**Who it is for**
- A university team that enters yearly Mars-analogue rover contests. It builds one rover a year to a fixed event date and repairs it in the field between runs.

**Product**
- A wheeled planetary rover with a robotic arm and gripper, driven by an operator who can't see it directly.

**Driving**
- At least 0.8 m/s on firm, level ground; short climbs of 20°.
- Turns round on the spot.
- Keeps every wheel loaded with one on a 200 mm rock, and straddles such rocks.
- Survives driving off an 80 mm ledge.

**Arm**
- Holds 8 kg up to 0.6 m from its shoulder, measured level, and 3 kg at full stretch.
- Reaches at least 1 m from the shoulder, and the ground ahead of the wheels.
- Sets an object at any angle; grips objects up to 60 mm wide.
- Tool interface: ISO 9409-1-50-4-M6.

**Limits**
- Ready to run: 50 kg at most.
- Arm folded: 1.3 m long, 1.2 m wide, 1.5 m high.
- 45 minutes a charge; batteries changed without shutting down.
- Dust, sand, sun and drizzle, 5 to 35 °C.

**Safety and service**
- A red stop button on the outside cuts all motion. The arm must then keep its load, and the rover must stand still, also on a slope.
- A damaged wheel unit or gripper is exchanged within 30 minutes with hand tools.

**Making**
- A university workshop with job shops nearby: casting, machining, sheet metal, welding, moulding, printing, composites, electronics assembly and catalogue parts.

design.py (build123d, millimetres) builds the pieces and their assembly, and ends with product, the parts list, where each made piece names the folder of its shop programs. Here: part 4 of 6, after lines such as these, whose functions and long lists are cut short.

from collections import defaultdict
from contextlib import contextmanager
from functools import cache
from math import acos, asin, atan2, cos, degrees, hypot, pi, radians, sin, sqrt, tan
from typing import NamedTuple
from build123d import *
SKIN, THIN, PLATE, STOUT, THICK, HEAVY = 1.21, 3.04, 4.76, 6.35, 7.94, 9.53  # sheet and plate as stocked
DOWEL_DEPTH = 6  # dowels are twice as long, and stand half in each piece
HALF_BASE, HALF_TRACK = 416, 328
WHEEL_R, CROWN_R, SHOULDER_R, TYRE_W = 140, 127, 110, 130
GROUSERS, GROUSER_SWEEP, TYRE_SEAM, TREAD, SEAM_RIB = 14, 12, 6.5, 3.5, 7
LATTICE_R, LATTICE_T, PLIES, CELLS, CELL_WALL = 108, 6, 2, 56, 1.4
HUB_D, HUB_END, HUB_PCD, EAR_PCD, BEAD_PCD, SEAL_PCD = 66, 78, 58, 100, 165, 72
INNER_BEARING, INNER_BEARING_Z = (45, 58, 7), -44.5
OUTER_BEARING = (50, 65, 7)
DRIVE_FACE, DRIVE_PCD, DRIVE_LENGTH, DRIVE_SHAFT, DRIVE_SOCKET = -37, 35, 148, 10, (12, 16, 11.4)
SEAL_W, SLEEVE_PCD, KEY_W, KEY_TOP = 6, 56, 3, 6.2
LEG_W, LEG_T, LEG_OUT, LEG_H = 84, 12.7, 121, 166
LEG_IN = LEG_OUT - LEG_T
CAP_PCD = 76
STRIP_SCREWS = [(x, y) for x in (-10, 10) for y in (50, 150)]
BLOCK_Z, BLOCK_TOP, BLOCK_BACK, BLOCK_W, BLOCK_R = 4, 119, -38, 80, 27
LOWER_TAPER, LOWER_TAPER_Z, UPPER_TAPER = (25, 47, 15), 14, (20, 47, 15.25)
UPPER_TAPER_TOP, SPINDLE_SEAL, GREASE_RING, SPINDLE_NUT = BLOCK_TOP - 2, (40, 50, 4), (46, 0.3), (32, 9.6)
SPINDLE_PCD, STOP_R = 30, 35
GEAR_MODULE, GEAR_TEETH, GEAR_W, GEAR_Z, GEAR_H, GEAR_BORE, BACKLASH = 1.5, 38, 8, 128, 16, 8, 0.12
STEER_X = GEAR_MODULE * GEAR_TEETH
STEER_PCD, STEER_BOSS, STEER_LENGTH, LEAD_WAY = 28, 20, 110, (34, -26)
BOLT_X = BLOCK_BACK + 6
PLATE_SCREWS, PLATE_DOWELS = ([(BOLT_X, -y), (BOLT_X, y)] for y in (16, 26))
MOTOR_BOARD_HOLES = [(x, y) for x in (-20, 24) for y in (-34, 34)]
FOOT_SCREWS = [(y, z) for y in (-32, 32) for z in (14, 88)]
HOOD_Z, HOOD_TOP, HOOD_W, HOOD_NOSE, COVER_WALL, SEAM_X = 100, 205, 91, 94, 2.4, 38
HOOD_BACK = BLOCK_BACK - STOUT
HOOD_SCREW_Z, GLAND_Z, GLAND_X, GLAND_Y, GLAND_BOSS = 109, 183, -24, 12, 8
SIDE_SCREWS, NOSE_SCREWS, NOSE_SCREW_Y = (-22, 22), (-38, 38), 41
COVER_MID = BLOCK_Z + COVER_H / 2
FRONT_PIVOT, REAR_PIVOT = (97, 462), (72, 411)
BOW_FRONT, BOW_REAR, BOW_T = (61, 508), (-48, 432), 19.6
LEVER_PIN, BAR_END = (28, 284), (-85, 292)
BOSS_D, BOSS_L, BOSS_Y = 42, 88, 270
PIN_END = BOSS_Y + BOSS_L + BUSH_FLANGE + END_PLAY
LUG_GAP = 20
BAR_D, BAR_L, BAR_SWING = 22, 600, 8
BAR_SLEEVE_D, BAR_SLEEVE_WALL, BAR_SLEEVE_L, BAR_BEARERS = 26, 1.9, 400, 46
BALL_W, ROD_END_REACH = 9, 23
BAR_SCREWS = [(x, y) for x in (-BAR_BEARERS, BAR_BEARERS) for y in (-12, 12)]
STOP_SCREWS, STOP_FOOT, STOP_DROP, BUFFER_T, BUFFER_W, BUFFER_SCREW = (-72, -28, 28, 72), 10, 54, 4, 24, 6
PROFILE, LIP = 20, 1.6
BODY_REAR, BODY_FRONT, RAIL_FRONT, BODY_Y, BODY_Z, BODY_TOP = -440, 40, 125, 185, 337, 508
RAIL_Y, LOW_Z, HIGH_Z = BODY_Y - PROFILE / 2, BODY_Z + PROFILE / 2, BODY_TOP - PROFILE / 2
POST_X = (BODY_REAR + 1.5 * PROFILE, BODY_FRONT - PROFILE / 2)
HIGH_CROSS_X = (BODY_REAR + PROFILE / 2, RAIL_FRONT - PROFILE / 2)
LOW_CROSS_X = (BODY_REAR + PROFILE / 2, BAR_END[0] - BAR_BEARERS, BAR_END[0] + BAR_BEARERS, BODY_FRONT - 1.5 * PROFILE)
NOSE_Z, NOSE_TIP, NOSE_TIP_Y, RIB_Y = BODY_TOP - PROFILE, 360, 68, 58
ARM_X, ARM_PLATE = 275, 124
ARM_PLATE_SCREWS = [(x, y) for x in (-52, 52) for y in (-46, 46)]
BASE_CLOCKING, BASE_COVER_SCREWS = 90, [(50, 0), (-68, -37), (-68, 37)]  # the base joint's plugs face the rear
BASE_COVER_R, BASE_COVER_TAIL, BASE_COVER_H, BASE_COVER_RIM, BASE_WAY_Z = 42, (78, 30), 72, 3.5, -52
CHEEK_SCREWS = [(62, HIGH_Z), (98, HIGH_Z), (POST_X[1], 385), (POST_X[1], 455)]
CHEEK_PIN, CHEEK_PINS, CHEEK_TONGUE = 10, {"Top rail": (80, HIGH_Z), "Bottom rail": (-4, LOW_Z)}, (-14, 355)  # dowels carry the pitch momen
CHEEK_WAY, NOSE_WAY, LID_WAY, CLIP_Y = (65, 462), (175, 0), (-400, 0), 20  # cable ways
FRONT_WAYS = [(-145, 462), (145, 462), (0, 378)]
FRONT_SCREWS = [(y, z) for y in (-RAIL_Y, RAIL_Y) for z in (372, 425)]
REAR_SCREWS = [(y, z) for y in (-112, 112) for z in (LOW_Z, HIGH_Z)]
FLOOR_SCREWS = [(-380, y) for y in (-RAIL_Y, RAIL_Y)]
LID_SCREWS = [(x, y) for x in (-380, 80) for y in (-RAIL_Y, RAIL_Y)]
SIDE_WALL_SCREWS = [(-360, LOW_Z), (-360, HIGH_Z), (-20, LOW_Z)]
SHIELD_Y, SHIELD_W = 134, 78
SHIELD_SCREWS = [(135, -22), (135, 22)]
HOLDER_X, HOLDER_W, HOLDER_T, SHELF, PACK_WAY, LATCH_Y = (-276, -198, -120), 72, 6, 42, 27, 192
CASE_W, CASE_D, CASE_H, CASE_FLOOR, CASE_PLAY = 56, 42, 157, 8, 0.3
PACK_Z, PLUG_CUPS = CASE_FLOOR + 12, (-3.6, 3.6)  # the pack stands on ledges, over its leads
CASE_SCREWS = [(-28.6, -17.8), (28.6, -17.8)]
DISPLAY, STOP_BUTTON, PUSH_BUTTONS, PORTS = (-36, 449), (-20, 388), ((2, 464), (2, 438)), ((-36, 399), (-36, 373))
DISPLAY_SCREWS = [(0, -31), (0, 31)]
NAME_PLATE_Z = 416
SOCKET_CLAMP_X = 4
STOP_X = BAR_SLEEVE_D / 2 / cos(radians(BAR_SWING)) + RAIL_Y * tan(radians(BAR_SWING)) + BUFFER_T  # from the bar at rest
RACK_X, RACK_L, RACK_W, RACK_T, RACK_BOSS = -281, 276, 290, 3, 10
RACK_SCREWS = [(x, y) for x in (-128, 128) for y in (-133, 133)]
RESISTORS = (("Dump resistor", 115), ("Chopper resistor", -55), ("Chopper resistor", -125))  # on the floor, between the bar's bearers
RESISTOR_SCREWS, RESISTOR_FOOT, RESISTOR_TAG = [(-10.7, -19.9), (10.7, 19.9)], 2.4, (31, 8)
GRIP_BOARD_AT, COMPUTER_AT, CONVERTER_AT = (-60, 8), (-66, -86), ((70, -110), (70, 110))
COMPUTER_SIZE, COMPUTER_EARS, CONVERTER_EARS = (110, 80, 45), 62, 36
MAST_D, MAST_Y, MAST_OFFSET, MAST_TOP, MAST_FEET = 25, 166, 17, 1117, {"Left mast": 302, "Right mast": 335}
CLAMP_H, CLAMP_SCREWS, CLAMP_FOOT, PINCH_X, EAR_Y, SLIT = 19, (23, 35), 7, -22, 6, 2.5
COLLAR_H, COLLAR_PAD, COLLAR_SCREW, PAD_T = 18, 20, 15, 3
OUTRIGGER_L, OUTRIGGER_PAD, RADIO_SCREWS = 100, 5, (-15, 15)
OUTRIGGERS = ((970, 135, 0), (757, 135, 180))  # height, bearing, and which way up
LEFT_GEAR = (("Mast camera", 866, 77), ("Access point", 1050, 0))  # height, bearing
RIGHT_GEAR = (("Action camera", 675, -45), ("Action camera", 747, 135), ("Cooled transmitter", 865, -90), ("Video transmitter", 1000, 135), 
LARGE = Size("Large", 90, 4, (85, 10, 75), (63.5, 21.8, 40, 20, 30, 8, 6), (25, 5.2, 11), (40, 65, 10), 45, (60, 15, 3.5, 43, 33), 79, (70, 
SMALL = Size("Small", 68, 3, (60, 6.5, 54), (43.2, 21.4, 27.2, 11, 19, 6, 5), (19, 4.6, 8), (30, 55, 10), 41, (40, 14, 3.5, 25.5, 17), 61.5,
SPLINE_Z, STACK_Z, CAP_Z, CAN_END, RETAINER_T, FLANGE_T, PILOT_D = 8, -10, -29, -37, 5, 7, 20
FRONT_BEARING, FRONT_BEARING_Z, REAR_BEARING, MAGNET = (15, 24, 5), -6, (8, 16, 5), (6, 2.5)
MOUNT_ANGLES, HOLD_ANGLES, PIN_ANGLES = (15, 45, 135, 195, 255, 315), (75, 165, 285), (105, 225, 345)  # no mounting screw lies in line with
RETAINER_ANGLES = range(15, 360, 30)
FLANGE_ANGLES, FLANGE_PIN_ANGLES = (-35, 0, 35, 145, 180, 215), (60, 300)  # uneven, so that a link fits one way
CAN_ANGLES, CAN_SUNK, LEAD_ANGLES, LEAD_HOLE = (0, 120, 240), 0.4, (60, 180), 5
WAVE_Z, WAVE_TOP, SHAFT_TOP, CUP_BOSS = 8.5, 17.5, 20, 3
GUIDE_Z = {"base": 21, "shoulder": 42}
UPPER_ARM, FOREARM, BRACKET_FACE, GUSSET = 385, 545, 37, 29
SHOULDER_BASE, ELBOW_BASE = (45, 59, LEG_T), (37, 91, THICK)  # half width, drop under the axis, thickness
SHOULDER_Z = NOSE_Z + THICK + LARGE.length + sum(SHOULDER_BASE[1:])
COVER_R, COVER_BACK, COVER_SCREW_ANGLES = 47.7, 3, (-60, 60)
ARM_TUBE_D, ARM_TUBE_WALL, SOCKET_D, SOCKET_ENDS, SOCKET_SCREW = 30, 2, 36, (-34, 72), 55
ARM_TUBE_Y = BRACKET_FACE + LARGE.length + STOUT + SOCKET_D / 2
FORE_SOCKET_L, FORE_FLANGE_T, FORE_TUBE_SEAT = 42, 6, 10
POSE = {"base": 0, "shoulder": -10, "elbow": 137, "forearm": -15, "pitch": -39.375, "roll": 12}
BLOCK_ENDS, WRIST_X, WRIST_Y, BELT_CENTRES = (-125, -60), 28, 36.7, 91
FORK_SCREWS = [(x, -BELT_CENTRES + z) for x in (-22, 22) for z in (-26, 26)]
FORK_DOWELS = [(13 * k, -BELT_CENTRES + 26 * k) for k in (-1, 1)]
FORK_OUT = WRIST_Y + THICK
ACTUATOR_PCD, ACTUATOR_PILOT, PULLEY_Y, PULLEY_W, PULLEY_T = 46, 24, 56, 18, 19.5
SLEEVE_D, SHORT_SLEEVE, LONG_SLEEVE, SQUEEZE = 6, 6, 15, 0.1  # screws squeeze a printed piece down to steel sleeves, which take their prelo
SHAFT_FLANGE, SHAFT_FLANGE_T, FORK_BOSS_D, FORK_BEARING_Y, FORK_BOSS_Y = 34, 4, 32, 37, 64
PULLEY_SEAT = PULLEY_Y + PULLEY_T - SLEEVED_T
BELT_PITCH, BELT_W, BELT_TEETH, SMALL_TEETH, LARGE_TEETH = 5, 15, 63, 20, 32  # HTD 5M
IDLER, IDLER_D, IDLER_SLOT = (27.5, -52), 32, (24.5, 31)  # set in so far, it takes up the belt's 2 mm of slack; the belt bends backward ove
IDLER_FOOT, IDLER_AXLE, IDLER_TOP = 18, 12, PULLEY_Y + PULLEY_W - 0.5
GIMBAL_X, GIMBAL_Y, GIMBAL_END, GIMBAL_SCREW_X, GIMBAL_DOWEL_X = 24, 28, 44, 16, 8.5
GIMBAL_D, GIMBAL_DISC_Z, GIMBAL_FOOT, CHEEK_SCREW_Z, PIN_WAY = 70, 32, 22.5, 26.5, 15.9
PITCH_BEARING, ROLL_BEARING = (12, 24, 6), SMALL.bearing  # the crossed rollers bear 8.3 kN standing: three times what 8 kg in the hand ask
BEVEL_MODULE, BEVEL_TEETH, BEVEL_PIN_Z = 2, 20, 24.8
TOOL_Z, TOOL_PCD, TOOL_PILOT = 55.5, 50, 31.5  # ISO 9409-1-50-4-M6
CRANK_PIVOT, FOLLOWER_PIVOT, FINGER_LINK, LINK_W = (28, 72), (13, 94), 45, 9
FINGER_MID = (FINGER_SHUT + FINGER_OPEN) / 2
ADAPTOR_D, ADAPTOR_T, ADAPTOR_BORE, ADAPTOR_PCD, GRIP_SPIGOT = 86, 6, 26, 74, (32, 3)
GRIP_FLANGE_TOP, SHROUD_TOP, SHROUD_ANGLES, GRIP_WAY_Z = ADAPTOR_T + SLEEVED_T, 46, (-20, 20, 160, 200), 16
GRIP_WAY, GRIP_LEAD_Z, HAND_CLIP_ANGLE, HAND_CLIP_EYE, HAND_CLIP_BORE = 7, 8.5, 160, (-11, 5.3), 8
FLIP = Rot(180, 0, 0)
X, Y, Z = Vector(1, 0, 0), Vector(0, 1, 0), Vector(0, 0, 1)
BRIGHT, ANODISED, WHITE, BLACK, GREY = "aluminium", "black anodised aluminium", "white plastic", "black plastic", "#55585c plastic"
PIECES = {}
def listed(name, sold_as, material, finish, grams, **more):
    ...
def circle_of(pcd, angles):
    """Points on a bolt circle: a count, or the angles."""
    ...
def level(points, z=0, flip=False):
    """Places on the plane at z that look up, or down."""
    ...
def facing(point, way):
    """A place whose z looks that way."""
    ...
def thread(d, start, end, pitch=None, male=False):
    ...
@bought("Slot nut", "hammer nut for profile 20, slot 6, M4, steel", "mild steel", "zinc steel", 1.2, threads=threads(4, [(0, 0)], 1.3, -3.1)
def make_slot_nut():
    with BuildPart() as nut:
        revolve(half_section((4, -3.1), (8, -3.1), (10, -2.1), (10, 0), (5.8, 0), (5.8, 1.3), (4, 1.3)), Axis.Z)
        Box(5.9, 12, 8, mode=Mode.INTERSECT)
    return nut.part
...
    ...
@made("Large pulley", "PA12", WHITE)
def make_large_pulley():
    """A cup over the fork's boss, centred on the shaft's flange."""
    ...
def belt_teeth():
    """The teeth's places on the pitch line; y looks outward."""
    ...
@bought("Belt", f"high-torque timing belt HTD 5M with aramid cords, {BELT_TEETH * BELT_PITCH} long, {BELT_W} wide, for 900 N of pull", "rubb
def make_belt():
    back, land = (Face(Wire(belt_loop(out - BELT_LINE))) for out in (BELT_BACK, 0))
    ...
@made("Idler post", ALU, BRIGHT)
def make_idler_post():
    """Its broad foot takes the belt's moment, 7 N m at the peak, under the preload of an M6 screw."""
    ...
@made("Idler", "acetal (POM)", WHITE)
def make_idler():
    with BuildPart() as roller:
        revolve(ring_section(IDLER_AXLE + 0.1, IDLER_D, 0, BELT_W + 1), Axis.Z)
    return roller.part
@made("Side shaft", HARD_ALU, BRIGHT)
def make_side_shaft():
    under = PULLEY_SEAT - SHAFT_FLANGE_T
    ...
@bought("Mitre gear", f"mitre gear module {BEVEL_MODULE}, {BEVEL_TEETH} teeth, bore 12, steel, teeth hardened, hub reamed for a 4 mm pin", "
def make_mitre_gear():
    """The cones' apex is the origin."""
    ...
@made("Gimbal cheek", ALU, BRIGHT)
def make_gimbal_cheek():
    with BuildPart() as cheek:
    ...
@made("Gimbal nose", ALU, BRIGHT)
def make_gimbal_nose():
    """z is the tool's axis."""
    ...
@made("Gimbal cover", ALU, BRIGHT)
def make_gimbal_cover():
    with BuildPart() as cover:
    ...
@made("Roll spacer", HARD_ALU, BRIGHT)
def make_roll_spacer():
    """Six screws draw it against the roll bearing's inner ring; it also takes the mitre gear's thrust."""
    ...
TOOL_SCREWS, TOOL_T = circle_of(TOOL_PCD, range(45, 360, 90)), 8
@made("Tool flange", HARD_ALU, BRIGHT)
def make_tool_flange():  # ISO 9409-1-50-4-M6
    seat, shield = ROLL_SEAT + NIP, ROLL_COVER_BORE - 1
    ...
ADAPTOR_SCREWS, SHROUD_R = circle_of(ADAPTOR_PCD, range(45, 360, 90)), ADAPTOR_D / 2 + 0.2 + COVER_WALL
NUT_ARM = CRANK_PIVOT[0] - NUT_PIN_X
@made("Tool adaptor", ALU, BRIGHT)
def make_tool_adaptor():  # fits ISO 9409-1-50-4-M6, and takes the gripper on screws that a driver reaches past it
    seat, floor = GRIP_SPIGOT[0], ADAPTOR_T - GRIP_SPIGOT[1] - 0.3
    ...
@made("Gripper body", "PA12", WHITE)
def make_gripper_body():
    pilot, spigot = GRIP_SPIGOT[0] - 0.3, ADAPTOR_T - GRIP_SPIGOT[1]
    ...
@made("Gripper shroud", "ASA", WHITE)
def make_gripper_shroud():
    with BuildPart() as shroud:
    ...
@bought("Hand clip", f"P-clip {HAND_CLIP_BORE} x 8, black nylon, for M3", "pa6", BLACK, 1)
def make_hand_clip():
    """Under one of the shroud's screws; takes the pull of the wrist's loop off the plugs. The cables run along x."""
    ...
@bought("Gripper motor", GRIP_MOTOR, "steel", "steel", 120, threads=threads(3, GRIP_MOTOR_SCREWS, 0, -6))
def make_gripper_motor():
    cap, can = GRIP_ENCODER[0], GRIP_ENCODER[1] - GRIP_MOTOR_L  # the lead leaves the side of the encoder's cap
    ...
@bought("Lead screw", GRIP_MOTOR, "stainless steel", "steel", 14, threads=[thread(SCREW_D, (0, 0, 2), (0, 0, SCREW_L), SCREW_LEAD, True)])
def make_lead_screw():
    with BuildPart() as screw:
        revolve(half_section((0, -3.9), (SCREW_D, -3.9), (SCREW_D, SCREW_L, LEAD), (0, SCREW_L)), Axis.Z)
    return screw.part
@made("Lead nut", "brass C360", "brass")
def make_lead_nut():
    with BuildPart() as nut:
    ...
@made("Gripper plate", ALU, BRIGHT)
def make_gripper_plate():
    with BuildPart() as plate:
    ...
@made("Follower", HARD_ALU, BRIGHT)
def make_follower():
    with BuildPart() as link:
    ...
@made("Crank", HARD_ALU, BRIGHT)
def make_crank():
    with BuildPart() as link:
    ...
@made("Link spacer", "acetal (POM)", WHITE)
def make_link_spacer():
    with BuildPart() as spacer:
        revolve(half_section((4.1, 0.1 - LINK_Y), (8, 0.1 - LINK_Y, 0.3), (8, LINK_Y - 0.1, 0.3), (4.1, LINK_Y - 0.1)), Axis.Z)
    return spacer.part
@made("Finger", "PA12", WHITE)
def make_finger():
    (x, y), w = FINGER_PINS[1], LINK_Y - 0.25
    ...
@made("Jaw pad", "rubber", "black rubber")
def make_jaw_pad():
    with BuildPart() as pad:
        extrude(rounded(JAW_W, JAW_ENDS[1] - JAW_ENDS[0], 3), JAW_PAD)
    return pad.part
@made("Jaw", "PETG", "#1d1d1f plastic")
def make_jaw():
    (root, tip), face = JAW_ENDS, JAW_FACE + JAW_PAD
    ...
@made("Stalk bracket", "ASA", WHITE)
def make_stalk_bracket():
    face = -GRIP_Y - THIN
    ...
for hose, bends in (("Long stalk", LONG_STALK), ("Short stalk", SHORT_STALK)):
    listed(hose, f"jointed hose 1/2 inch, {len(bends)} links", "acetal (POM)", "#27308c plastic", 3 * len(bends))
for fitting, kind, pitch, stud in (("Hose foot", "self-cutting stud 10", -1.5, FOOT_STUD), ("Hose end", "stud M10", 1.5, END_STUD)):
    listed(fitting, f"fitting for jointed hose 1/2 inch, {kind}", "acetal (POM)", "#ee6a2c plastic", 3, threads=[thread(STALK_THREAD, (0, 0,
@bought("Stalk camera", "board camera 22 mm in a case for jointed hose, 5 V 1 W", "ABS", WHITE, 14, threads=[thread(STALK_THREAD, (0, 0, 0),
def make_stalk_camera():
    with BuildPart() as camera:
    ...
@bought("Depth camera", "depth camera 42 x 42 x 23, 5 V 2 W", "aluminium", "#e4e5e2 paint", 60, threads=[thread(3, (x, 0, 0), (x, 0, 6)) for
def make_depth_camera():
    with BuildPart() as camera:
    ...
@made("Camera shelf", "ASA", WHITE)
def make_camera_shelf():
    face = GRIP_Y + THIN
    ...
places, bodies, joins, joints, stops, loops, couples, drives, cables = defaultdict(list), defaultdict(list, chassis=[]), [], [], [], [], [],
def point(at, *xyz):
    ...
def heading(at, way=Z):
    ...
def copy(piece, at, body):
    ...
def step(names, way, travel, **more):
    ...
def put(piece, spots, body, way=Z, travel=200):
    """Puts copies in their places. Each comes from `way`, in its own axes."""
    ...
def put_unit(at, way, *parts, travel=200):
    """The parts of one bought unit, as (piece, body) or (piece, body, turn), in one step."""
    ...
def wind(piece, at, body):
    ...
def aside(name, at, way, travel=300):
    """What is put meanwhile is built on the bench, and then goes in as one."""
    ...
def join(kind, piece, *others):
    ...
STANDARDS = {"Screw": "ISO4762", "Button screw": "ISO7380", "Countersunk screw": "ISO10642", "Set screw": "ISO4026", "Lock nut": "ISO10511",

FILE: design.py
def standard(kind, size, at, spots, body, way=Z, travel=40):
    if kind in STANDARDS:
        PIECES[f"{kind} {size}"] = {"bought": f"{STANDARDS[kind]} {size}"}
    return put(f"{kind} {size}", [at * spot for spot in spots], body, way, travel)


def screws(m, length, at, spots, body, kind="Screw"):
    return standard(kind, f"M{m}x{length}", at, spots, body, travel=length + m + 2)


def tapping(d, length, at, spots, body):
    return standard("Tapping screw", f"{d}x{length}", at, spots, body, travel=length + d + 2)


def dowels(d, at, points, z, body):
    """Dowels that stand half in each of two pieces, which meet at z."""
    return standard("Dowel", f"{d}x{2 * DOWEL_DEPTH}", at, level(points, z - DOWEL_DEPTH), body, travel=DOWEL_DEPTH + 4)


@contextmanager
def on_slots(length, clamped, spots, kind="Button screw"):
    """Hammer nuts go into the slots, then the piece, then its screws. A spot's x runs along its slot."""
    for at in spots:
        step([copy("Slot nut", at * Pos(0, 0, -LIP), "chassis")], heading(at), 8, turn={"at": point(at), "axis": heading(at), "angle": 90})
    yield
    screws(4, length, Location(), [at * Pos(0, 0, clamped) for at in spots], "chassis", kind)


def slot(xyz, out, along):
    return Location(Plane(xyz, along, out))


def bearing(size, at, outer_body, inner_body, way):
    name = "Ball bearing {}x{}x{}".format(*size)
    grams = 0.0043 * (size[1] ** 2 - size[0] ** 2) * size[2]
    for ring, share in (("outer", 0.65), ("inner", 0.35)):
        listed(f"{name} {ring}", "ball bearing {} x {} x {}, sealed".format(*size), "bearing steel", "steel", round(grams * share, 1))
    return put_unit(at, way, (name + " outer", outer_body), (name + " inner", inner_body))


def hinge(name, on, moves, at, axis=Z, kind="hinge", **more):
    joints.append({"name": name, "type": kind, "on": on, "moves": moves, "at": point(at), "axis": heading(at, axis), **more})


def drive(joint, by, rated, peak, speed, **more):
    drives.append({"joint": joint, "by": by, "rated": rated, "peak": peak, "speed": speed, **more})


def standing(y):
    """Places a plate that is drawn in the rover's x and z, with its face toward -y."""
    return Location(Plane((0, y, 0), X, -Y))


def plate_between(y0, y1):
    return standing(max(y0, y1))


def across(x, way=1):
    """Places a plate that is drawn in the rover's y and z."""
    return Location(Plane((x, 0, 0), way * Y, way * X))


SIDES, ENDS, WORLD = {"left": 1, "right": -1}, {"front": 1, "rear": -1}, Location()
for name, sold_as, grams in (("Rocker bush", "30 x 34 x 26", 9), ("Bar bush", "15 x 17 x 12", 1)):
    listed(name, f"flanged polymer bush {sold_as}", "acetal (POM)", BLACK, grams)
listed("Standoff 25", "standoff M3 x 25, male and female", "brass", "brass", 5.2, threads=[thread(3, (0, 0, 0), (0, 0, -6), male=True), thread(3, (0, 0, 25), (0, 0, 18))])
for size, grams in ((LOWER_TAPER, 110), (UPPER_TAPER, 126)):
    for ring, share in (("cup", 0.35), ("cone", 0.65)):
        listed(f"Taper bearing {size[0]} {ring}", "tapered roller bearing {} x {} x {}".format(*size), "bearing steel", "steel", round(grams * share))
for m, grams in ((4, 0.8), (6, 2.8)):
    listed(f"Large washer M{m}", f"large washer M{m}, ISO 7093", "mild steel", "zinc steel", grams)
listed("Spindle seal", "shaft seal {} x {} x {}, NBR".format(*SPINDLE_SEAL), "rubber NBR", "black rubber", 3)
listed("Grease ring", f"steel cover ring for a tapered roller bearing, 20 x {GREASE_RING[0]} x {GREASE_RING[1]}", "mild steel", "zinc steel", 3)
listed("Gland nut", "nylon counter nut M16 x 1.5 for a gland", "pa6", BLACK, 1, threads=[thread(16, (0, 0, 0), (0, 0, 4), 1.5)])
listed("Magnet", "diametric magnet 6 x 2.5, for an angle sensor", "steel", "nickel", 0.5)
listed("Carbon bar", f"carbon fibre tube 22 x 18, {BAR_L} long", "carbon fibre", "#1b1b1d plastic", 117)
for name, sold_as, grams in (("Lever spacer", "6.2 x 9 x 5.5", 1.4), ("Pitch spacer", "12 x 15 x 3", 1.5), ("Fork spacer", "12 x 15 x 15", 7.5), ("Shim", "8 x 14 x 0.5", 0.4),
                             ("Screw sleeve", f"4.2 x {SLEEVE_D} x {SHORT_SLEEVE}", 0.7), ("Pulley sleeve", f"4.2 x {SLEEVE_D} x {LONG_SLEEVE}", 1.7)):
    listed(name, f"spacer {sold_as}, steel", "mild steel", "zinc steel", grams)


def build_frame():
    along_y, along_z = Rot(0, 0, 90), Rot(0, 90, 0)
    for z, kind, crossings, up in ((LOW_Z, "Bottom rail", LOW_CROSS_X, -1), (HIGH_Z, "Top rail", HIGH_CROSS_X, 1)):
        with aside(kind + "s", WORLD, Z):
            put(kind, Pos(0, RAIL_Y, z), "chassis")
            put("Cross member", [Pos(x, 0, z) * along_y for x in crossings], "chassis", -X)
            put(kind, Pos(0, -RAIL_Y, z), "chassis", -Y)
            screws(5, 25, WORLD, [facing((x, s * (BODY_Y - SCREW_SEAT), z), (0, s, 0)) for x in crossings for s in (-1, 1)], "chassis")
        if up < 0:
            put("Post", [Pos(x, s * RAIL_Y, (LOW_Z + HIGH_Z) / 2) * along_z for x in POST_X for s in (-1, 1)], "chassis", -X)
        screws(5, 25, WORLD, [facing((x, s * RAIL_Y, z + up * (PROFILE / 2 - SCREW_SEAT)), (0, 0, up)) for x in POST_X for s in (-1, 1)], "chassis")
    with on_slots(6, SKIN, [slot((BODY_FRONT, y, z), X, Z) for y, z in FRONT_SCREWS]):
        wall = put("Front wall", across(BODY_FRONT), "chassis", -Y)
    for piece, at in zip(("Wall grommet", "Wall grommet", "Trunk grommet"), level(FRONT_WAYS)):
        join("press", put(piece, across(BODY_FRONT) * at, "chassis", Z, 10), wall)  # the rubber grips its hole


def build_underside():
    """Floor, braking resistors, stop forks and differential bar."""
    pivot, buffers = Pos(BAR_END[0], 0, BAR_END[1]), {}
    with on_slots(16, SKIN + STOP_FOOT, [slot((BAR_END[0] + x, s * RAIL_Y, BODY_Z), -Z, X) for x in STOP_SCREWS for s in (1, -1)], "Screw"):
        with on_slots(14, SKIN + BAR_FOOT, [slot((BAR_END[0] + x, y, BODY_Z), -Z, Y) for x, y in BAR_SCREWS], "Screw"):
            with on_slots(6, SKIN, [slot((x, y, BODY_Z), -Z, X) for x, y in FLOOR_SCREWS]), aside("floor", WORLD, -Z):
                put("Floor", Pos(0, 0, FLOOR_Z), "chassis")
                for piece, y in RESISTORS:  # the floor is their heat sink
                    at = Pos(BAR_END[0], y, BODY_Z)
                    put(piece, at, "chassis")
                    screws(3, 10, at, level(RESISTOR_SCREWS, RESISTOR_FOOT), "chassis")
                    standard("Lock nut", "M3", at, level(RESISTOR_SCREWS, -SKIN, True), "chassis", travel=10)
            with aside("bar housing", pivot, -Z):
                housing = put("Bar housing", pivot, "chassis")
                join("press", housing, *put("Bar bush", [pivot * Pos(0, 0, BAR_TOP), pivot * Pos(0, 0, BAR_SEAT) * FLIP], "chassis"))
        for side, s in SIDES.items():
            with aside(side + " stop fork", WORLD, -Z):
                put("Stop fork", standing(s * RAIL_Y + HEAVY / 2) * Pos(BAR_END[0], FLOOR_Z), "chassis")
                for end in (1, -1):
                    at = pivot * slot((end * STOP_X, s * RAIL_Y, 0), end * s * Z, end * X)
                    buffers[s, end] = put("Stop buffer", at, "chassis", -X, 14)
                    tapping(2.9, 22, at, [facing((BUFFER_SCREW, BUFFER_W / 2, 0), Y)], "chassis")
    with aside("differential bar", pivot, -Z):
        hub = put("Bar hub", pivot, "bar")
        sleeve = put("Bar sleeve", pivot * facing((0, 0, 0), Y), "bar", Z, BAR_SLEEVE_L)
        bar = put("Carbon bar", pivot * facing((0, -BAR_L / 2, 0), Y), "bar", Z, BAR_L)
        join("glue", hub, sleeve)
        join("glue", bar, sleeve, *put("Bar end", [pivot * facing((0, s * BAR_L / 2, 0), s * Y) for s in (1, -1)], "bar"))
    standard("Large washer", "M6", pivot, [Pos(0, 0, BAR_TOP + 1.2)], "bar")
    screws(6, 12, pivot, [Pos(0, 0, BAR_TOP + 2.8)], "bar")
    hinge("differential", "chassis", "bar", pivot, range=[-BAR_SWING, BAR_SWING], holds_by="load")
    stops.extend({"joint": "differential", "at": -end * BAR_SWING, "between": [sleeve, buffers[1, end]]} for end in (1, -1))


def build_nose():
    with on_slots(10, PLATE, [slot((x, s * BODY_Y, z), s * Y, X if z == HIGH_Z else Z) for x, z in CHEEK_SCREWS for s in (1, -1)]):
        with aside("nose", WORLD, X):
            plate = put("Nose plate", Pos(0, 0, NOSE_UNDER), "chassis")
            ribs = put("Nose rib", [standing(s * RIB_Y + THIN / 2) for s in (1, -1)], "chassis", -Y)
            cheeks = [put("Cheek", plate_between(s * BODY_Y, s * (BODY_Y + PLATE)), "chassis", -s * Z) for s in (1, -1)]
            tubes = put("Cross tube", [standing(0) * Pos(*at) for at in (FRONT_PIVOT, REAR_PIVOT)], "chassis", Z, 560)
            for piece in (plate, *tubes):
                join("weld", piece, *ribs, *cheeks)
            for tube, at in zip(tubes, (FRONT_PIVOT, REAR_PIVOT)):
                join("glue", tube, *put("Pivot pin", [facing((at[0], s * PIN_END, at[1]), s * Y) for s in (1, -1)], "chassis"))
            put("Plate grommet", [Pos(*NOSE_WAY, NOSE_UNDER), *[facing((CHEEK_WAY[0], s * BODY_Y, CHEEK_WAY[1]), s * Y) for s in (1, -1)]], "chassis", Z, 12)
            for s in (1, -1):
                put("Shield", Pos(0, s * SHIELD_Y), "chassis", X)
                tapping(3.9, 16, Pos(0, s * SHIELD_Y), level(SHIELD_SCREWS, NOSE_Z), "chassis")
    for k, (cheek, s) in enumerate(zip(cheeks, (1, -1)), 1):
        for kind, (x, z) in CHEEK_PINS.items():
            pin = standard("Dowel", f"{CHEEK_PIN}x24", facing((x, s * (BODY_Y + PLATE), z), s * Y), [Pos(0, 0, -24)], "chassis", travel=28)[0]
            join("press", pin, cheek, f"{kind}-{k}")


def build_walls():
    rack = Pos(RACK_X, 0, BODY_Z)
    with aside("rack", rack, Z):
        put("Rack", rack, "chassis")
        for piece, at, holes in RACK_UNITS:
            put(piece, rack * Pos(*at, RACK_BOSS), "chassis")
            tapping(2.9, 9.5, rack * Pos(*at), level(holes, RACK_BOSS + 1.6), "chassis")
    tapping(3.9, 9.5, rack, level(RACK_SCREWS, -SKIN, True), "chassis")
    computer = rack * Pos(*COMPUTER_AT)
    put("Computer", computer, "chassis")  # on thermal paste: floor and frame carry its heat to the outside air
    screws(3, 10, computer, level(ears(COMPUTER_EARS), 1.6), "chassis")
    standard("Lock nut", "M3", computer, level(ears(COMPUTER_EARS), -SKIN, True), "chassis", travel=10)
    for side, s in SIDES.items():
        def outside(x, z, depth=0):
            return slot((x, s * (BODY_Y + SKIN - depth), z), s * Y, -s * X)

        def slots(points):
            return [outside(x, z, SKIN) for x, z in points]

        with on_slots(12, SKIN + CLAMP_FOOT, slots(SOCKET_SCREWS), "Screw"), on_slots(10, SKIN + HOLDER_T - 2.8, slots(HOLDER_SCREWS)):
            with on_slots(6, SKIN, slots(SIDE_WALL_SCREWS)), aside(side + " wall", WORLD, s * Y):
                put(f"{side.title()} wall", plate_between(s * BODY_Y, s * (BODY_Y + SKIN)), "chassis")
                put("Display", outside(*DISPLAY, SKIN), "chassis", -Z)
                screws(3, 6, outside(*DISPLAY), level(DISPLAY_SCREWS), "chassis", "Button screw")
                for piece, at in zip(("On button", "Off button", "Stop button"), (*PUSH_BUTTONS, STOP_BUTTON)) if s > 0 else zip(["Panel socket"] * 2, PORTS):
                    put(piece, outside(*at), "chassis")
                    put("Nut M22x1" if piece == "Stop button" else "Nut M16x1", outside(*at, SKIN) * FLIP * Rot(0, 0, 30), "chassis", Z, 60)
            sockets = [outside(x, BODY_Z) * slot((0, SHELF, CASE_Z), Y, X) for x in HOLDER_X]
            for k, (x, socket) in enumerate(zip(HOLDER_X, sockets)):
                with aside(f"{side} holder {k + 1}", WORLD, s * Y):
                    join("glue", put("Pack holder", outside(x, BODY_Z), "chassis"), put("Pack socket", socket, "chassis"))
            put("Mast clamp", slot((SOCKET_CLAMP_X, s * (BODY_Y + SKIN + MAST_OFFSET), HIGH_Z), -s * Z, -X), "chassis", Y)
        screws(4, 12, places["Mast clamp"][-1], [CLAMP_EAR], "chassis")
    with on_slots(6, SKIN, [slot((BODY_REAR, y, z), -X, Y) for y, z in REAR_SCREWS]):
        wall = put("Rear wall", across(BODY_REAR, -1), "chassis")
    name_plate = across(BODY_REAR - SKIN, -1) * Pos(0, NAME_PLATE_Z)
    join("glue", put("Plate frame", name_plate, "chassis"), wall, put("Name plate", name_plate * Pos(0, 0, 2), "chassis"))


def close_body():
    with on_slots(6, SKIN, [slot((HIGH_CROSS_X[0] + PROFILE / 2, CLIP_Y, HIGH_Z), X, Y)]):
        put("Cable clip", Pos(*LID_WAY, HIGH_Z), "chassis")
    with on_slots(6, SKIN, [slot((x, y, BODY_TOP), Z, X) for x, y in LID_SCREWS]), aside("lid", WORLD, Z, 30):
        join("press", put("Lid", Pos(0, 0, BODY_TOP), "chassis"), put("Lid grommet", Pos(*LID_WAY, BODY_TOP), "chassis", Z, 10))
    for k in range(len(HOLDER_X)):
        at = places["Pack socket"][k] * Rot(0, 0, 180)
        with aside(f"pack {k + 1}", at, Z, 180):
            case = put("Pack case", at, "chassis")
            join("glue", case, put("Pack plug", at * Rot(0, 0, 180), "chassis"))
            put("Pack", at * Pos(0, 0, PACK_Z), "chassis")
            put("Case lid", at * Pos(0, 0, CASE_H), "chassis")
            tapping(2.9, 9.5, at, level(CASE_SCREWS, CASE_H + 3), "chassis")
        join("snap", f"Pack holder-{k + 1}", case)


def pinch(at):
    standard("Lock nut", "M4", at, [facing((PINCH_X, -EAR_Y, 0), -Y)], "chassis", travel=8)
    screws(4, 20, at, [facing((PINCH_X, EAR_Y, 0), Y)], "chassis")


def build_masts():
    for (mast, foot), s, gear in zip(MAST_FEET.items(), (1, -1), (LEFT_GEAR, RIGHT_GEAR)):
        axis, clamps = Pos(BODY_REAR - MAST_OFFSET, s * MAST_Y), []
        spots = [axis * slot((0, 0, z), -s * Z, -s * Y) for z in (LOW_Z, HIGH_Z)]
        for at in spots:
            with on_slots(12, CLAMP_FOOT, [at * slot((x, -MAST_OFFSET, 0), Y, X) for x in CLAMP_SCREWS], "Screw"):
                clamps.append(put("Mast clamp", at, "chassis", Y))
        tube = put(mast, axis * Pos(0, 0, foot), "chassis", Z, 220)
        for at in spots:
            screws(4, 12, at, [CLAMP_EAR], "chassis")
        for piece, z, bearing_, upturn in sorted([(*item, 0) for item in gear] + [("Radio", *item) for item in OUTRIGGERS if s > 0], key=lambda item: item[1]):
            at = axis * Pos(0, 0, z) * Rot(0, 0, bearing_) * Rot(upturn, 0, 0)
            with aside(f"{piece} at {z}".lower(), WORLD, Z, MAST_TOP + 250 - z):
                if piece == "Radio":
                    clamps.append(put("Outrigger", at, "chassis"))
                    put(piece, at * Pos(OUTRIGGER_L, 0, 0), "chassis", X)
                    screws(4, 10, at, [facing((OUTRIGGER_L - OUTRIGGER_PAD, 0, dz), -X) for dz in RADIO_SCREWS], "chassis")
                else:
                    clamps.append(put("Collar", at, "chassis"))
                    put(piece, at * Pos(COLLAR_PAD, 0, COLLAR_SCREW), "chassis", X)
                    screws(4, 8, at, [facing((COLLAR_PAD - PAD_T, 0, COLLAR_SCREW), -X)], "chassis", "Button screw")
                pinch(at)
        join("clamp", tube, *clamps)
        join("tie", wind("Mast strap", axis * Pos(0, 0, MAST_STRAP_Z[s]) * Rot(0, 0, MAST_CABLE_BEARING), "chassis"), tube)


MAST_STRAP_Z, MAST_CABLE_BEARING, ROCKER_STRAPS = {1: 660, -1: 585}, -45, {"front": 88, "rear": 270}


def rocker_frame(s, end):
    pivot = FRONT_PIVOT if end > 0 else REAR_PIVOT
    return standing(s * HALF_TRACK) * Pos(*pivot) * Rot(0, 0, slope(pivot, end))


def strap_frame(s, name):
    return rocker_frame(s, ENDS[name]) * slot((ROCKER_STRAPS[name], 0, 0), X, s * Z)


def steering_frame(s, end):
    return Pos(end * HALF_BASE, s * HALF_TRACK, WHEEL_R + LEG_H) * Rot(0, 0, 0 if end > 0 else 180)


def axle_frame(s, end):
    return slot((end * HALF_BASE, s * HALF_TRACK, WHEEL_R), s * Y, -s * X)


def toward(start, end):
    return Pos(*start) * Rot(0, 0, degrees(atan2(end[1] - start[1], end[0] - start[0])))


def build_rockers(side, s):
    middle, arms = standing(s * HALF_TRACK), {}

    def outboard(xz, y):
        return facing((xz[0], s * y, xz[1]), s * Y)

    def pair(piece, at, body, way):
        return put(piece, [at * Pos(0, 0, z) for z in (LUG_GAP / 2, -LUG_GAP / 2 - PLATE)], body, way)

    for name, end in ENDS.items():
        body, pivot, frame = f"{side} {name} arm", FRONT_PIVOT if end > 0 else REAR_PIVOT, rocker_frame(s, end)
        put("Rocker bush", outboard(pivot, BOSS_Y) * FLIP, body, -Z)
        with aside(body, WORLD, s * Y):
            boss = put("Pivot boss", outboard(pivot, BOSS_Y), body)
            tube = put(f"{name.title()} tube", frame, body, X)
            join("weld", tube, boss, put("Foot plate", steering_frame(s, end) * across(HOOD_BACK), body))
            if end > 0:
                join("weld", boss, *pair("Front lug", middle * toward(pivot, BOW_FRONT), body, X))
            else:
                join("weld", tube, *pair("Rear lug", frame, body, -Y), *pair("Lever", frame, body, Y))
            join("press", boss, bodies[body][0], put("Rocker bush", outboard(pivot, BOSS_Y + BOSS_L), body))
        hinge(body, "chassis", body, outboard(pivot, HALF_TRACK), s * Z, holds_by="load")
        arms[name] = body
    put("Link plate", plate_between(s * PIN_END, s * (PIN_END + PLATE)) * toward(REAR_PIVOT, FRONT_PIVOT), "chassis", -s * Z)
    screws(8, 16, WORLD, [outboard(at, PIN_END + PLATE) for at in (FRONT_PIVOT, REAR_PIVOT)], "chassis", "Button screw")
    put("Bow spring", middle * Pos(0, 0, -BOW_T / 2) * toward(BOW_REAR, BOW_FRONT), f"{side} bow", Y)
    for at, body in ((BOW_FRONT, arms["front"]), (BOW_REAR, arms["rear"])):
        seat = outboard(at, HALF_TRACK + LUG_GAP / 2 + PLATE - SHOULDER_L)
        put("Shoulder screw", seat, body, Z, 50)
        put("Shim", seat, body, -Z, 14)
        standard("Lock nut", "M6", seat, [FLIP], body, travel=14)
    hinge(f"{side} bow", arms["rear"], f"{side} bow", middle * Pos(*BOW_REAR), holds_by="load")
    loops.append({"between": [f"{side} bow", arms["front"]], "at": point(middle, *BOW_FRONT), "axis": [0, 1, 0]})

    link, rod = f"{side} link", middle * toward(BAR_END, LEVER_PIN) * slot((LINK_L / 2, 0, 0), X, Y)
    with aside(link, WORLD, -Z, 60):
        put("Link rod", rod, link)
        for end, body in ((rod, arms["rear"]), (rod * FLIP, "bar")):
            standard("Thin nut", "M6", end, [Pos(0, 0, LINK_L / 2 - ROD_END_REACH)], link)
            put_unit(end * Pos(0, 0, LINK_L / 2), Z, ("Rod end", link), ("Rod end ball", body))
    pin = outboard(LEVER_PIN, HALF_TRACK)
    put("Lever spacer", [pin * turn * Pos(0, 0, BALL_W / 2) for turn in (WORLD, FLIP)], arms["rear"], X, 40)
    screws(6, 40, pin, [Pos(0, 0, LUG_GAP / 2 + PLATE)], arms["rear"])
    standard("Lock nut", "M6", pin * FLIP, [Pos(0, 0, LUG_GAP / 2 + PLATE)], arms["rear"], travel=14)
    screws(6, 25, outboard(BAR_END, HALF_TRACK), [Pos(0, 0, BALL_W / 2)], "bar")
    hinge(link, arms["rear"], link, middle * toward(LEVER_PIN, BAR_END), X, "ball", holds_by="load")
    loops.append({"between": [link, "bar"], "type": "ball", "at": point(middle, *BAR_END), "axis": [0, 1, 0]})


def build_steering(name, arm, s, end):
    at, axle, leg, pinion = steering_frame(s, end), axle_frame(s, end), f"{name} leg", f"{name} pinion"
    spindle_at, motor_at, deck = at * Rot(0, 0, 90), at * Pos(STEER_X, 0, BLOCK_TOP), BLOCK_TOP + PLATE
    with aside(name + " steering", at, X, 60):
        housing = put("Steering block", at, arm)
        lower = put_unit(at * Pos(0, 0, LOWER_TAPER_Z), -Z, ("Taper bearing 25 cup", arm), ("Taper bearing 25 cone", leg))
        seal = put("Spindle seal", at * Pos(0, 0, BLOCK_Z), arm, -Z)
        spindle = put("Spindle", spindle_at, leg, -Z)
        upper = put_unit(at * Pos(0, 0, UPPER_TAPER_TOP) * FLIP, -Z, ("Taper bearing 20 cup", arm), ("Taper bearing 20 cone", leg))
        put("Grease ring", at * Pos(0, 0, UPPER_TAPER_TOP), leg)
        put("Spindle nut", at * Pos(0, 0, UPPER_TAPER_TOP + GREASE_RING[1]), leg)
        join("press", housing, lower[0], upper[0], seal, *dowels(4, at, PLATE_DOWELS, BLOCK_TOP, arm))
        join("press", spindle, lower[1])
        with aside(name + " steering motor", at, Z):
            put("Motor plate", at * Pos(0, 0, BLOCK_TOP), arm)
            put("Lead grommet", at * Pos(*LEAD_WAY, BLOCK_TOP), arm, Z, 12)
            motor = put_unit(motor_at, -Z, ("Steering motor", arm, 45), ("Steering motor shaft", pinion))
            screws(3, 10, motor_at, level(circle_of(STEER_PCD, range(45, 360, 90)), PLATE), arm, "Button screw")
        screws(4, 12, at, level(PLATE_SCREWS, deck), arm)
        gears = []
        for hub, body in ((at * Pos(STEER_X, 0, GEAR_Z), pinion), (spindle_at * Pos(0, 0, GEAR_Z), leg)):
            gears.append(put("Steering gear", hub, body))
            screws(4, 6, hub, [facing((GEAR_BORE / 2 + 5, 0, GEAR_H - 4), X)], body, "Set screw")
        join("glue", spindle, put("Magnet", at * Pos(0, 0, GEAR_Z + GEAR_H), leg))
        put("Standoff 25", [at * spot for spot in level(MOTOR_BOARD_HOLES, deck)], arm, Z, 12)
        put("Motor board", at * Pos(0, 0, deck + 25), arm)
        screws(3, 6, at, level(MOTOR_BOARD_HOLES, deck + 26.6), arm, "Button screw")
        with aside(name + " leg", at, -Z):
            under = axle * Pos(0, LEG_H - HEAVY, 0)
            top = put("Leg top", under * slot((0, 0, 0), Y, -X), leg)
            upright = put("Leg upright", axle * Pos(0, 0, LEG_IN), leg)
            join("weld", top, upright)
            for gusset in put("Leg gusset", [under * slot((x, 0, LEG_IN), -X, Z) for x in (LEG_W / 2, STOUT - LEG_W / 2)], leg, -Y):
                join("weld", gusset, top, upright)
            join("press", top, *standard("Dowel", "5x20", at, [Pos(STOP_R, 0, -HEAVY)], leg))
        screws(5, 16, at, level(circle_of(SPINDLE_PCD, range(45, 360, 90)), -HEAVY, True), leg)
    screws(5, 16, at, [facing((HOOD_BACK, y, z), -X) for y, z in FOOT_SCREWS], arm)
    for cover in (at * Pos(0, 0, COVER_MID), at * Pos(0, 0, COVER_MID) * FLIP):
        put("Side cover", cover, arm, Y, 20)
        screws(3, 12, cover, [facing((BOLT_X, HOOD_W / 2, z), Y) for z in SIDE_SCREWS], arm, "Countersunk screw")
    put("Nose cover", at, arm, X)
    tapping(2.9, 9.5, at, [facing((SEAM_X + 3, y, COVER_MID + z), X) for y in (-NOSE_SCREW_Y, NOSE_SCREW_Y) for z in NOSE_SCREWS], arm)
    with aside(name + " hood", at, Z, 110):
        put("Left hood" if s * end > 0 else "Right hood", at, arm)
        put("Cable gland", [at * spot for spot in hood_glands(s * end)], arm, Z, 18)
        put("Gland nut", [at * spot * Pos(0, 0, -GLAND_BOSS - COVER_WALL) * FLIP for spot in hood_glands(s * end)], arm, Z, 8)
    screws(3, 12, at, [facing((BOLT_X, y * HOOD_W / 2, HOOD_SCREW_Z), y * Y) for y in (-1, 1)], arm, "Countersunk screw")
    hinge(name + " steering", arm, leg, at, range=[-110, 110])
    hinge(pinion, arm, pinion, motor_at)
    couples.append({"follows": pinion, "drive": name + " steering", "ratio": -1, "between": gears})
    drive(name + " steering", motor, 3, 7, 360)


def build_wheel(name, s, end):
    at, leg, wheel, inboard = axle_frame(s, end), f"{name} leg", f"{name} wheel", -TYRE_W / 2
    with aside(name + " drive", at, -Z, 20):
        put("Motor sleeve", at, leg)
        motor = put_unit(at * Pos(0, 0, DRIVE_FACE) * FLIP, -Z, ("Wheel motor", leg), ("Wheel motor shaft", wheel))
        screws(3, 10, at, level(circle_of(DRIVE_PCD, 4), INNER_BEARING_Z + 2.5, True), leg)
        put("Seal ring", at * Pos(0, 0, HUB_END), wheel, -Z)
        outer = bearing(OUTER_BEARING, at * Pos(0, 0, HUB_END - OUTER_BEARING[2]), wheel, leg, -Z)
        put("Circlip", at * Pos(0, 0, HUB_END - OUTER_BEARING[2] - 2.05), leg, -Z)
        with aside(name + " hub", at, -Z):
            hub = put("Wheel hub", at, wheel)
            inner = bearing(INNER_BEARING, at * Pos(0, 0, INNER_BEARING_Z), wheel, leg, Z)
        join("press", hub, outer[0], inner[0])
        screws(3, 8, at, level(circle_of(SEAL_PCD, 4), HUB_END + SEAL_W - 3), wheel)
        with aside(wheel, at, -Z):
            rim = put("Rim", at, wheel)
            plies = [put("Tyre lattice", [at * turn * Pos(0, 0, TYRE_W / 2 - k * LATTICE_T) for turn in (WORLD, FLIP)], wheel, Z, 20) for k in range(PLIES, 0, -1)]
            tyre = put("Tyre half", [slot(at.position, Y, -X) * Rot(0, 0, turn + TYRE_SEAM) for turn in (-90, 90)], wheel, Y)
            for flank in zip(*plies):
                join("glue", *flank)
                for ply in flank:
                    join("glue", ply, rim, *tyre)
            join("glue", *tyre)
            put("Bead ring", at * Pos(0, 0, inboard - 3), wheel, -Z)
            tapping(2.9, 9.5, at, level(circle_of(BEAD_PCD, 4), inboard - 3, True), wheel)
            put("Hub disc", at * Pos(0, 0, inboard - THIN), wheel, -Z)
            tapping(3.9, 16, at, level(circle_of(EAR_PCD, range(45, 360, 90)), inboard - THIN, True), wheel)
        screws(5, 12, at, level(circle_of(HUB_PCD, 8), inboard - THIN, True), wheel, "Button screw")
    screws(4, 20, at, level(circle_of(SLEEVE_PCD, 6), LEG_OUT), leg)
    for piece, holes in (("Axle cap", circle_of(CAP_PCD, range(45, 360, 90))), ("Cable strip", STRIP_SCREWS)):
        put(piece, at * Pos(0, 0, LEG_OUT), leg)
        screws(3, 8, at, level(holes, LEG_OUT + 3), leg)
    hinge(wheel, leg, wheel, at, s * Z)
    drive(wheel, motor, 5.5, 12, 408, brake=True)  # 2.9 A, and the bridge's 6.5 A
    return [wheel, *tyre]

def build_joint(name, size, at, turn, fixed, moving, way):
    """A strain wave joint on its mounting face, with its output turned so far. Gives the output face."""
    def part(piece, place, body, way=Z):
        return put(f"{size.name} {piece}", place, body, way)

    out, rotor, m = at * Rot(0, 0, turn), name + " rotor", size.screw
    with aside(name + " joint", at, way):
        housing = part("gear housing", at, fixed)
        put_unit(at * Pos(0, 0, size.bearing_z), Z, (f"{size.name} roller bearing outer", fixed), (f"{size.name} roller bearing inner", moving))
        ring = part("retainer", at * Pos(0, 0, size.end_z), fixed)
        screws(m, 10, at, level(circle_of(size.retainer_pcd, RETAINER_ANGLES), size.end_z + RETAINER_T - size.head_sunk), fixed)
        join("press", ring, part("seal", at * Pos(0, 0, size.end_z + 0.8), fixed))
        with aside(name + " output", out, Z):
            hub = part("output hub", out, moving)
            sensor_rod = part("sensor rod", out * Pos(0, 0, size.rod_ends[0]), moving, -Z)
            join("glue", hub, sensor_rod)  # with retaining compound: a press would buckle the rod
            join("press", hub, *dowels(size.dowels[1], out, flange_dowels(size), size.length, moving))
        part("cup spacer", out, moving, -Z)
        flexspline = part("flexspline", out, moving, -Z)
        screws(size.cup[6], 16, out, level(circle_of(size.cup[4], size.cup[5]), size.cup_z - CUP_BOSS, True), moving)
        part("circular spline", at, fixed, -Z)
        with aside(name + " motor", at, -Z):
            can = part("motor housing", at, fixed)
            pins = standard("Dowel", f"{m}x{size.dowels[0]}", at, level(circle_of(size.spline[2], PIN_ANGLES), -DOWEL_DEPTH), fixed)
            front = bearing(FRONT_BEARING, at * Pos(0, 0, FRONT_BEARING_Z), fixed, rotor, -Z)
            stator = part("stator", at, fixed, -Z)
            with aside(rotor, at, -Z):
                shaft = part("rotor shaft", at, rotor)
                magnets = part("rotor", at * Pos(0, 0, STACK_Z - size.stator[1]), rotor, -Z)
                rear = bearing(REAR_BEARING, at * Pos(0, 0, CAP_Z - REAR_BEARING[2]), fixed, rotor, -Z)
                bush = put("Rod bush", at * Pos(0, 0, shaft_end(size)), rotor, -Z, 10)
            join("press", can, front[0], *pins)
            join("press", shaft, front[1], rear[1], bush)
            join("glue", can, stator)
            join("glue", shaft, magnets)
            join("press", part("motor cap", at, fixed, -Z), rear[0], *put("Lead bush", [at * spot for spot in level(lead_ways(size), CAN_END)], fixed, -Z, 12))
            screws(3, 8, at, can_screws(size, size.can - 2 * CAN_SUNK), fixed, "Countersunk screw")
            wave = part("wave generator", at, rotor)
            part("shaft clip", at * Pos(0, 0, WAVE_TOP + 0.05), rotor)
            brake = "Brake" if size is LARGE else "Small brake"
            put_unit(at, -Z, (brake, fixed), (brake + " disc", rotor))
            screws(3, size.brake[3], at, level(circle_of(size.brake[2], size.brake_angles), CAN_END - size.brake[1], True), fixed, "Button screw")
            put(f"Standoff {size.standoff}", [at * spot for spot in level(circle_of(size.board_pcd, size.board_angles), CAN_END, True)], fixed, Z, 12)
        screws(m, 20 if size is LARGE else 16, at, level(circle_of(size.spline[2], HOLD_ANGLES), m + 0.2, True), fixed)
        join("glue", sensor_rod, put("Ring magnet", out * Pos(0, 0, size.rod_ends[0]), moving, -Z, 30))
        if name in GUIDE_Z:
            join("glue", housing, put("Cable guide", at * Pos(0, 0, GUIDE_Z[name]), fixed))
    hinge(rotor, fixed, rotor, at)
    couples.append({"follows": rotor, "drive": name, "ratio": -160 if size is LARGE else -120, "between": [wave, flexspline], "unit": True})
    drive(name, [stator, magnets], *((87, 229, 40) if size is LARGE else (23, 40, 45)), brake=True)  # motor x ratio x 0.7, within what reducer and bridge bear
    return out * Pos(0, 0, size.length)


def mount_joint(size, at, body):
    """Its board is wider than its seat, and goes on last."""
    board_z = CAN_END - size.standoff - 1.6
    screws(size.screw, 35 if size is LARGE else 30, at, level(circle_of(size.spline[2], MOUNT_ANGLES), -THICK, True), body)
    put(f"{size.name} joint board", at * Pos(0, 0, board_z), body, -Z, 30)
    screws(3, 6, at, level(circle_of(size.board_pcd, size.board_angles), board_z, True), body, "Button screw")


def build_bracket(name, at, base, body):
    half, drop, thickness = base
    floor = put(f"{name} base", at * Pos(0, 0, -drop - thickness), body)
    upright = put(f"{name} upright", at, body)
    join("weld", floor, upright)
    for gusset in put("Bracket gusset", [at * across(x) * Pos(BRACKET_BACK, -drop) for x in (half - THIN, -half)], body, Y):
        join("weld", gusset, floor, upright)


def cover_bracket(name, at, body):
    cover = put(f"{name} cover", at, body, -Y)
    screws(3, 8, at, cover_screws(COVER_R), body, "Button screw")
    return cover


BASE = Pos(ARM_X, 0, NOSE_Z + THICK)
BASE_JOINT, BASE_COVER = BASE * Rot(0, 0, BASE_CLOCKING), Pos(ARM_X, 0, NOSE_UNDER)
SHOULDER = Pos(ARM_X, 0, SHOULDER_Z) * Rot(0, 0, POSE["base"])
UPPER = SHOULDER * Rot(0, POSE["shoulder"], 0)
FORE = UPPER * Pos(0, 0, UPPER_ARM) * Rot(0, POSE["elbow"], 0)
ELBOW = FORE * Rot(0, 180, 0)  # the bracket's base faces the wrist
WRIST = FORE * Pos(0, 0, FOREARM) * Rot(0, 0, POSE["forearm"])
GIMBAL = WRIST * Rot(0, POSE["pitch"], 0)
TOOL = GIMBAL * Rot(0, 0, POSE["roll"]) * Pos(0, 0, TOOL_Z)
ARM_STRAP = WRIST * Pos(0, 0, BLOCK_ENDS[0] - FORE_SOCKET_L - 12) * Rot(0, 0, 180)
HAND_CLIP = TOOL * Rot(0, 0, HAND_CLIP_ANGLE) * slot((SHROUD_R, 0, (ADAPTOR_T + GRIP_FLANGE_TOP) / 2), X, Z)
ROLL_JOINT = FORE * Pos(0, 0, sum(ELBOW_BASE[1:])) * Rot(0, 0, ROLL_CLOCKING)


def build_arm():
    flange_screws = circle_of(LARGE.flange[1], FLANGE_ANGLES)
    with aside("arm base", BASE, Z, 100):
        put("Arm plate", BASE * Pos(0, 0, -THICK), "chassis")
        face = build_joint("base", LARGE, BASE_JOINT, POSE["base"] - BASE_CLOCKING, "chassis", "shoulder", Z)
        mount_joint(LARGE, BASE_JOINT, "chassis")
    screws(5, 20, BASE, level(ARM_PLATE_SCREWS), "chassis")
    standard("Lock nut", "M5", BASE, level(ARM_PLATE_SCREWS, -THICK - PLATE, True), "chassis", travel=10)
    with aside("base cover", BASE_COVER, -Z, 100):
        put("Base cover", BASE_COVER, "chassis")
        put("Cover grommet", BASE_COVER * BASE_WAY, "chassis", Z, 10)
    screws(3, 8, BASE_COVER, level(BASE_COVER_SCREWS, -BASE_COVER_RIM, True), "chassis")
    hinge("base", "chassis", "shoulder", BASE, range=[-170, 170])

    with aside("shoulder bracket", SHOULDER, Z, 30):
        build_bracket("Shoulder", SHOULDER, SHOULDER_BASE, "shoulder")
    screws(5, 12, face, level(flange_screws, LEG_T - 7), "shoulder")
    lower = build_joint("shoulder", LARGE, SHOULDER * ON_BRACKET, POSE["shoulder"], "shoulder", "upper arm", Z)
    mount_joint(LARGE, SHOULDER * ON_BRACKET, "shoulder")
    cover = cover_bracket("Shoulder", SHOULDER, "shoulder")
    join("glue", cover, put("Compass", SHOULDER * Pos(0, 17, COVER_R), "shoulder"))
    hinge("shoulder", "shoulder", "upper arm", SHOULDER, Y, range=[-20, 110])

    with aside("upper arm", UPPER, Y, 30):
        tube = put("Upper arm tube", UPPER * Pos(0, ARM_TUBE_Y, UPPER_ARM / 2), "upper arm")
        for tag, end in (("lower", UPPER), ("upper", UPPER * Pos(0, 0, UPPER_ARM) * Rot(0, 180, 0))):
            with aside(tag + " socket", end, -Z, 110):
                sleeve = put("Arm sleeve", end * Pos(0, ARM_TUBE_Y, 0), "upper arm")
                join("weld", sleeve, put("Arm disc", end * ON_BRACKET * Pos(0, 0, LARGE.length), "upper arm", -Z))
            join("glue", tube, sleeve)
            join("press", tube, put("Tube insert", end * Pos(0, ARM_TUBE_Y, (UPPER_ARM - UPPER_TUBE_L) / 2) * FLIP, "upper arm", Z, 20))
            screws(4, 6, end, [facing((0, ARM_TUBE_Y + SOCKET_D / 2, SOCKET_SCREW), Y)], "upper arm", "Button screw")
    screws(5, 12, lower, level(flange_screws, STOUT), "upper arm")

    with aside("elbow", ELBOW, -Y, 30):
        build_bracket("Elbow", ELBOW, ELBOW_BASE, "elbow")
        face = build_joint("forearm", SMALL, ROLL_JOINT, POSE["forearm"] - ROLL_CLOCKING, "elbow", "forearm", Z)
        mount_joint(SMALL, ROLL_JOINT, "elbow")
        upper = build_joint("elbow", LARGE, ELBOW * ON_BRACKET, -POSE["elbow"], "elbow", "upper arm", Z)
        mount_joint(LARGE, ELBOW * ON_BRACKET, "elbow")
        cover_bracket("Elbow", ELBOW, "elbow")
    screws(5, 12, upper, level(flange_screws, STOUT), "upper arm")
    hinge("elbow", "upper arm", "elbow", FORE, Y, range=[-150, 25])

    ends = (face, WRIST * Pos(0, 0, BLOCK_ENDS[0]) * FLIP)
    socket_screws = level(circle_of(SMALL.flange[1], FLANGE_ANGLES), FORE_FLANGE_T)
    with aside("forearm", face, Z, 30):
        tube = put("Forearm tube", face * Pos(0, 0, FORE_TUBE_SEAT), "forearm")
        join("glue", tube, *put("Forearm socket", list(ends), "forearm", -Z))
    for spot in socket_screws:
        screws(4, 12, face, [spot], "forearm")
    hinge("forearm", "elbow", "forearm", FORE, range=[-180, 180])
    with aside("wrist", WRIST, Z, 30):
        build_wrist()
    for spot in socket_screws:
        screws(4, 12, ends[1], [spot], "forearm")
    join("tie", wind("Arm strap", ARM_STRAP, "forearm"), tube)

    join("press", "Tool flange-1", *standard("Dowel", "6x20", TOOL, [Pos(TOOL_PCD / 2, 0, -TOOL_T)], "hand"))
    put("Tool adaptor", TOOL, "hand", Z, 30)
    screws(6, 12, TOOL, level(TOOL_SCREWS, ADAPTOR_T), "hand", "Countersunk screw")
    with aside("gripper", TOOL, Z, 30):
        build_gripper()
    standard("Large washer", "M4", TOOL, level(ADAPTOR_SCREWS, GRIP_FLANGE_TOP), "hand")
    screws(4, 12, TOOL, level(ADAPTOR_SCREWS, GRIP_FLANGE_TOP + 1), "hand")


SIDE_GEAR_TURN = 1.5 * 360 / BEVEL_TEETH - POSE["roll"]  # tooth in gap


def small_pulley_turn():
    """So that a groove takes the belt's farthest tooth."""
    tooth = min((at.position for at in belt_teeth()), key=lambda spot: spot.Y)
    return degrees(atan2(tooth.X, -BELT_CENTRES - tooth.Y))


def wrist_side(at, s):
    return at * slot((0, 0, 0), s * Y, -s * X)


def pin_gear(gear, shaft, at, body):
    join("press", standard("Dowel", "4x20", at, [facing((-10, 0, BEVEL_PIN_Z), X)], body, travel=24)[0], gear, shaft)


def build_wrist():
    tool = TOOL * Pos(0, 0, -TOOL_Z)
    nose = put("Gimbal nose", GIMBAL, "gimbal")
    bearing_at = GIMBAL * Pos(0, 0, ROLL_SEAT)
    for ring, grams in (("outer", 85), ("inner", 38)):
        listed(f"Roll bearing {ring}", "crossed roller bearing {} x {} x {}".format(*ROLL_BEARING), "bearing steel", "steel", grams)
    put_unit(bearing_at, Z, ("Roll bearing outer", "gimbal"), ("Roll bearing inner", "hand"))
    put("Gimbal cover", GIMBAL * Pos(0, 0, GIMBAL_END), "gimbal")
    screws(3, 8, GIMBAL, level(ROLL_COVER_SCREWS, GIMBAL_END + THIN), "gimbal", "Countersunk screw")
    flange = put("Tool flange", tool, "hand")
    put("Roll spacer", tool, "hand", -Z, 30)
    screws(3, 12, tool, level(ROLL_CLAMP_SCREWS, GIMBAL_Y, True), "hand", "Countersunk screw")
    crown_gear = put("Mitre gear", tool, "hand", -Z, 16)
    pin_gear(crown_gear, flange, tool, "hand")
    gears = {}
    for side, s in SIDES.items():
        at, shaft = wrist_side(GIMBAL, s), f"{side} shaft"
        gears[s] = put("Mitre gear", at * Rot(0, 0, SIDE_GEAR_TURN), shaft, Z, 30)
        join("press", nose, *dowels(3, at, CHEEK_DOWELS, GIMBAL_Y, "gimbal"))
        with aside(side + " cheek", at, Z, 30):
            cheek = put("Gimbal cheek", at * Pos(0, 0, GIMBAL_Y), "gimbal")
            join("press", cheek, bearing(PITCH_BEARING, at * Pos(0, 0, GIMBAL_Y), "gimbal", shaft, -Z)[0])
        screws(4, 16, at, level([(x, CHEEK_SCREW_Z) for x in (-GIMBAL_SCREW_X, GIMBAL_SCREW_X)], CHEEK_OUT), "gimbal", "Countersunk screw")
        put("Pitch spacer", at * Pos(0, 0, GIMBAL_Y + PITCH_BEARING[2] + 0.02), shaft)
    actuators = {}
    for side, s in SIDES.items():
        at, shaft, output = wrist_side(WRIST, s), f"{side} shaft", f"{side} actuator"
        spin, motor_at = wrist_side(GIMBAL, s) * Rot(0, 0, SIDE_GEAR_TURN), at * Pos(0, -BELT_CENTRES)
        with aside(side + " fork", at, Z, 30):
            plate = put("Fork plate", at * Pos(0, 0, WRIST_Y), "forearm")
            inner = bearing(PITCH_BEARING, at * Pos(0, 0, FORK_BEARING_Y), "forearm", shaft, -Z)
            put("Fork spacer", at * Pos(0, 0, FORK_BEARING_Y + PITCH_BEARING[2] + 0.02), shaft)
            join("press", plate, inner[0], bearing(PITCH_BEARING, at * Pos(0, 0, FORK_BOSS_Y - PITCH_BEARING[2]), "forearm", shaft, Z)[0])
        pin_gear(gears[s], put("Side shaft", spin, shaft, Z, 60), spin, shaft)
        if s > 0:
            with aside("wrist block", at, -Z, 20):
                housing = put("Wrist block", at, "forearm")
                for frame, points, z in ((at, FORK_DOWELS, WRIST_Y), (wrist_side(WRIST, -s), FORK_DOWELS, WRIST_Y), (WRIST * FLIP, flange_dowels(SMALL), -BLOCK_ENDS[0])):
                    join("press", housing, *dowels(4, frame, points, z, "forearm"))
        screws(4, 16, at, level(FORK_SCREWS, FORK_OUT), "forearm")
        large_at = spin * Rot(0, 0, 360 / len(LARGE_SCREWS))
        large = put("Large pulley", large_at * Pos(0, 0, PULLEY_Y), shaft, Z, 30)
        put("Screw sleeve", [large_at * spot for spot in level(LARGE_SCREWS, PULLEY_SEAT)], shaft, Z, 20)
        screws(4, 10, large_at, level(LARGE_SCREWS, PULLEY_Y + PULLEY_T), shaft, "Button screw")
        small_at = motor_at * Rot(0, 0, s * small_pulley_turn())
        actuators[s] = put_unit(motor_at, Z, ("Wrist actuator", "forearm"), ("Wrist actuator output", output, s * small_pulley_turn()))
        screws(3, 10, motor_at, level(ACTUATOR_SCREWS, ACTUATOR_FLANGE), "forearm")
        join("glue", actuators[s][0], put("Actuator sleeve", motor_at, "forearm"))
        belt = wind("Belt", at * Pos(0, 0, PULLEY_Y + 1.3 + BELT_W / 2) * Rot(0, 90 - 90 * s, 0) * Pos(0, 0, -BELT_W / 2), "forearm")  # laid slack on the large pulley
        small = put("Small pulley", small_at * Pos(0, 0, PULLEY_Y), output, Z, 30)
        put("Pulley sleeve", [small_at * spot for spot in level(SMALL_SCREWS, PULLEY_Y)], output, Z, 30)
        screws(4, 20, small_at, level(SMALL_SCREWS, PULLEY_Y + LONG_SLEEVE + SQUEEZE), output)
        idler = at * Pos(s * IDLER[0], IDLER[1])
        put("Idler post", idler, "forearm")
        put("Idler", idler * Pos(0, 0, PULLEY_Y + 0.9), "forearm")
        standard("Large washer", "M6", idler, [Pos(0, 0, IDLER_TOP)], "forearm")
        screws(6, 50, idler, [Pos(0, 0, IDLER_TOP + 1.6)], "forearm")
        standard("Washer", "M6", idler, [Pos(0, 0, WRIST_Y) * FLIP], "forearm", travel=14)
        standard("Lock nut", "M6", idler, [Pos(0, 0, WRIST_Y - 1.6) * FLIP], "forearm", travel=12)
        hinge(shaft, "gimbal", shaft, at)
        hinge(output, "forearm", output, motor_at)
        couples.append({"follows": shaft, "drive": "twist", "ratio": -1, "between": [gears[s], crown_gear]})
        couples.append({"follows": output, "drive": shaft, "between": [small, large], "belt": belt})
    hinge("pitch", "forearm", "gimbal", WRIST, Y, range=[-100 - POSE["pitch"], 100 - POSE["pitch"]])
    hinge("twist", "gimbal", "hand", GIMBAL, range=[-180, 180])
    drive("pitch", actuators[1], 21, 33, 90, brake=True, **{"with": "twist"})
    drive("twist", actuators[-1], 21, 33, 90, brake=True, **{"with": "pitch"})


def nut_z(angle):
    return CRANK_PIVOT[1] + NUT_ARM * tan(radians(angle - FINGER_MID))
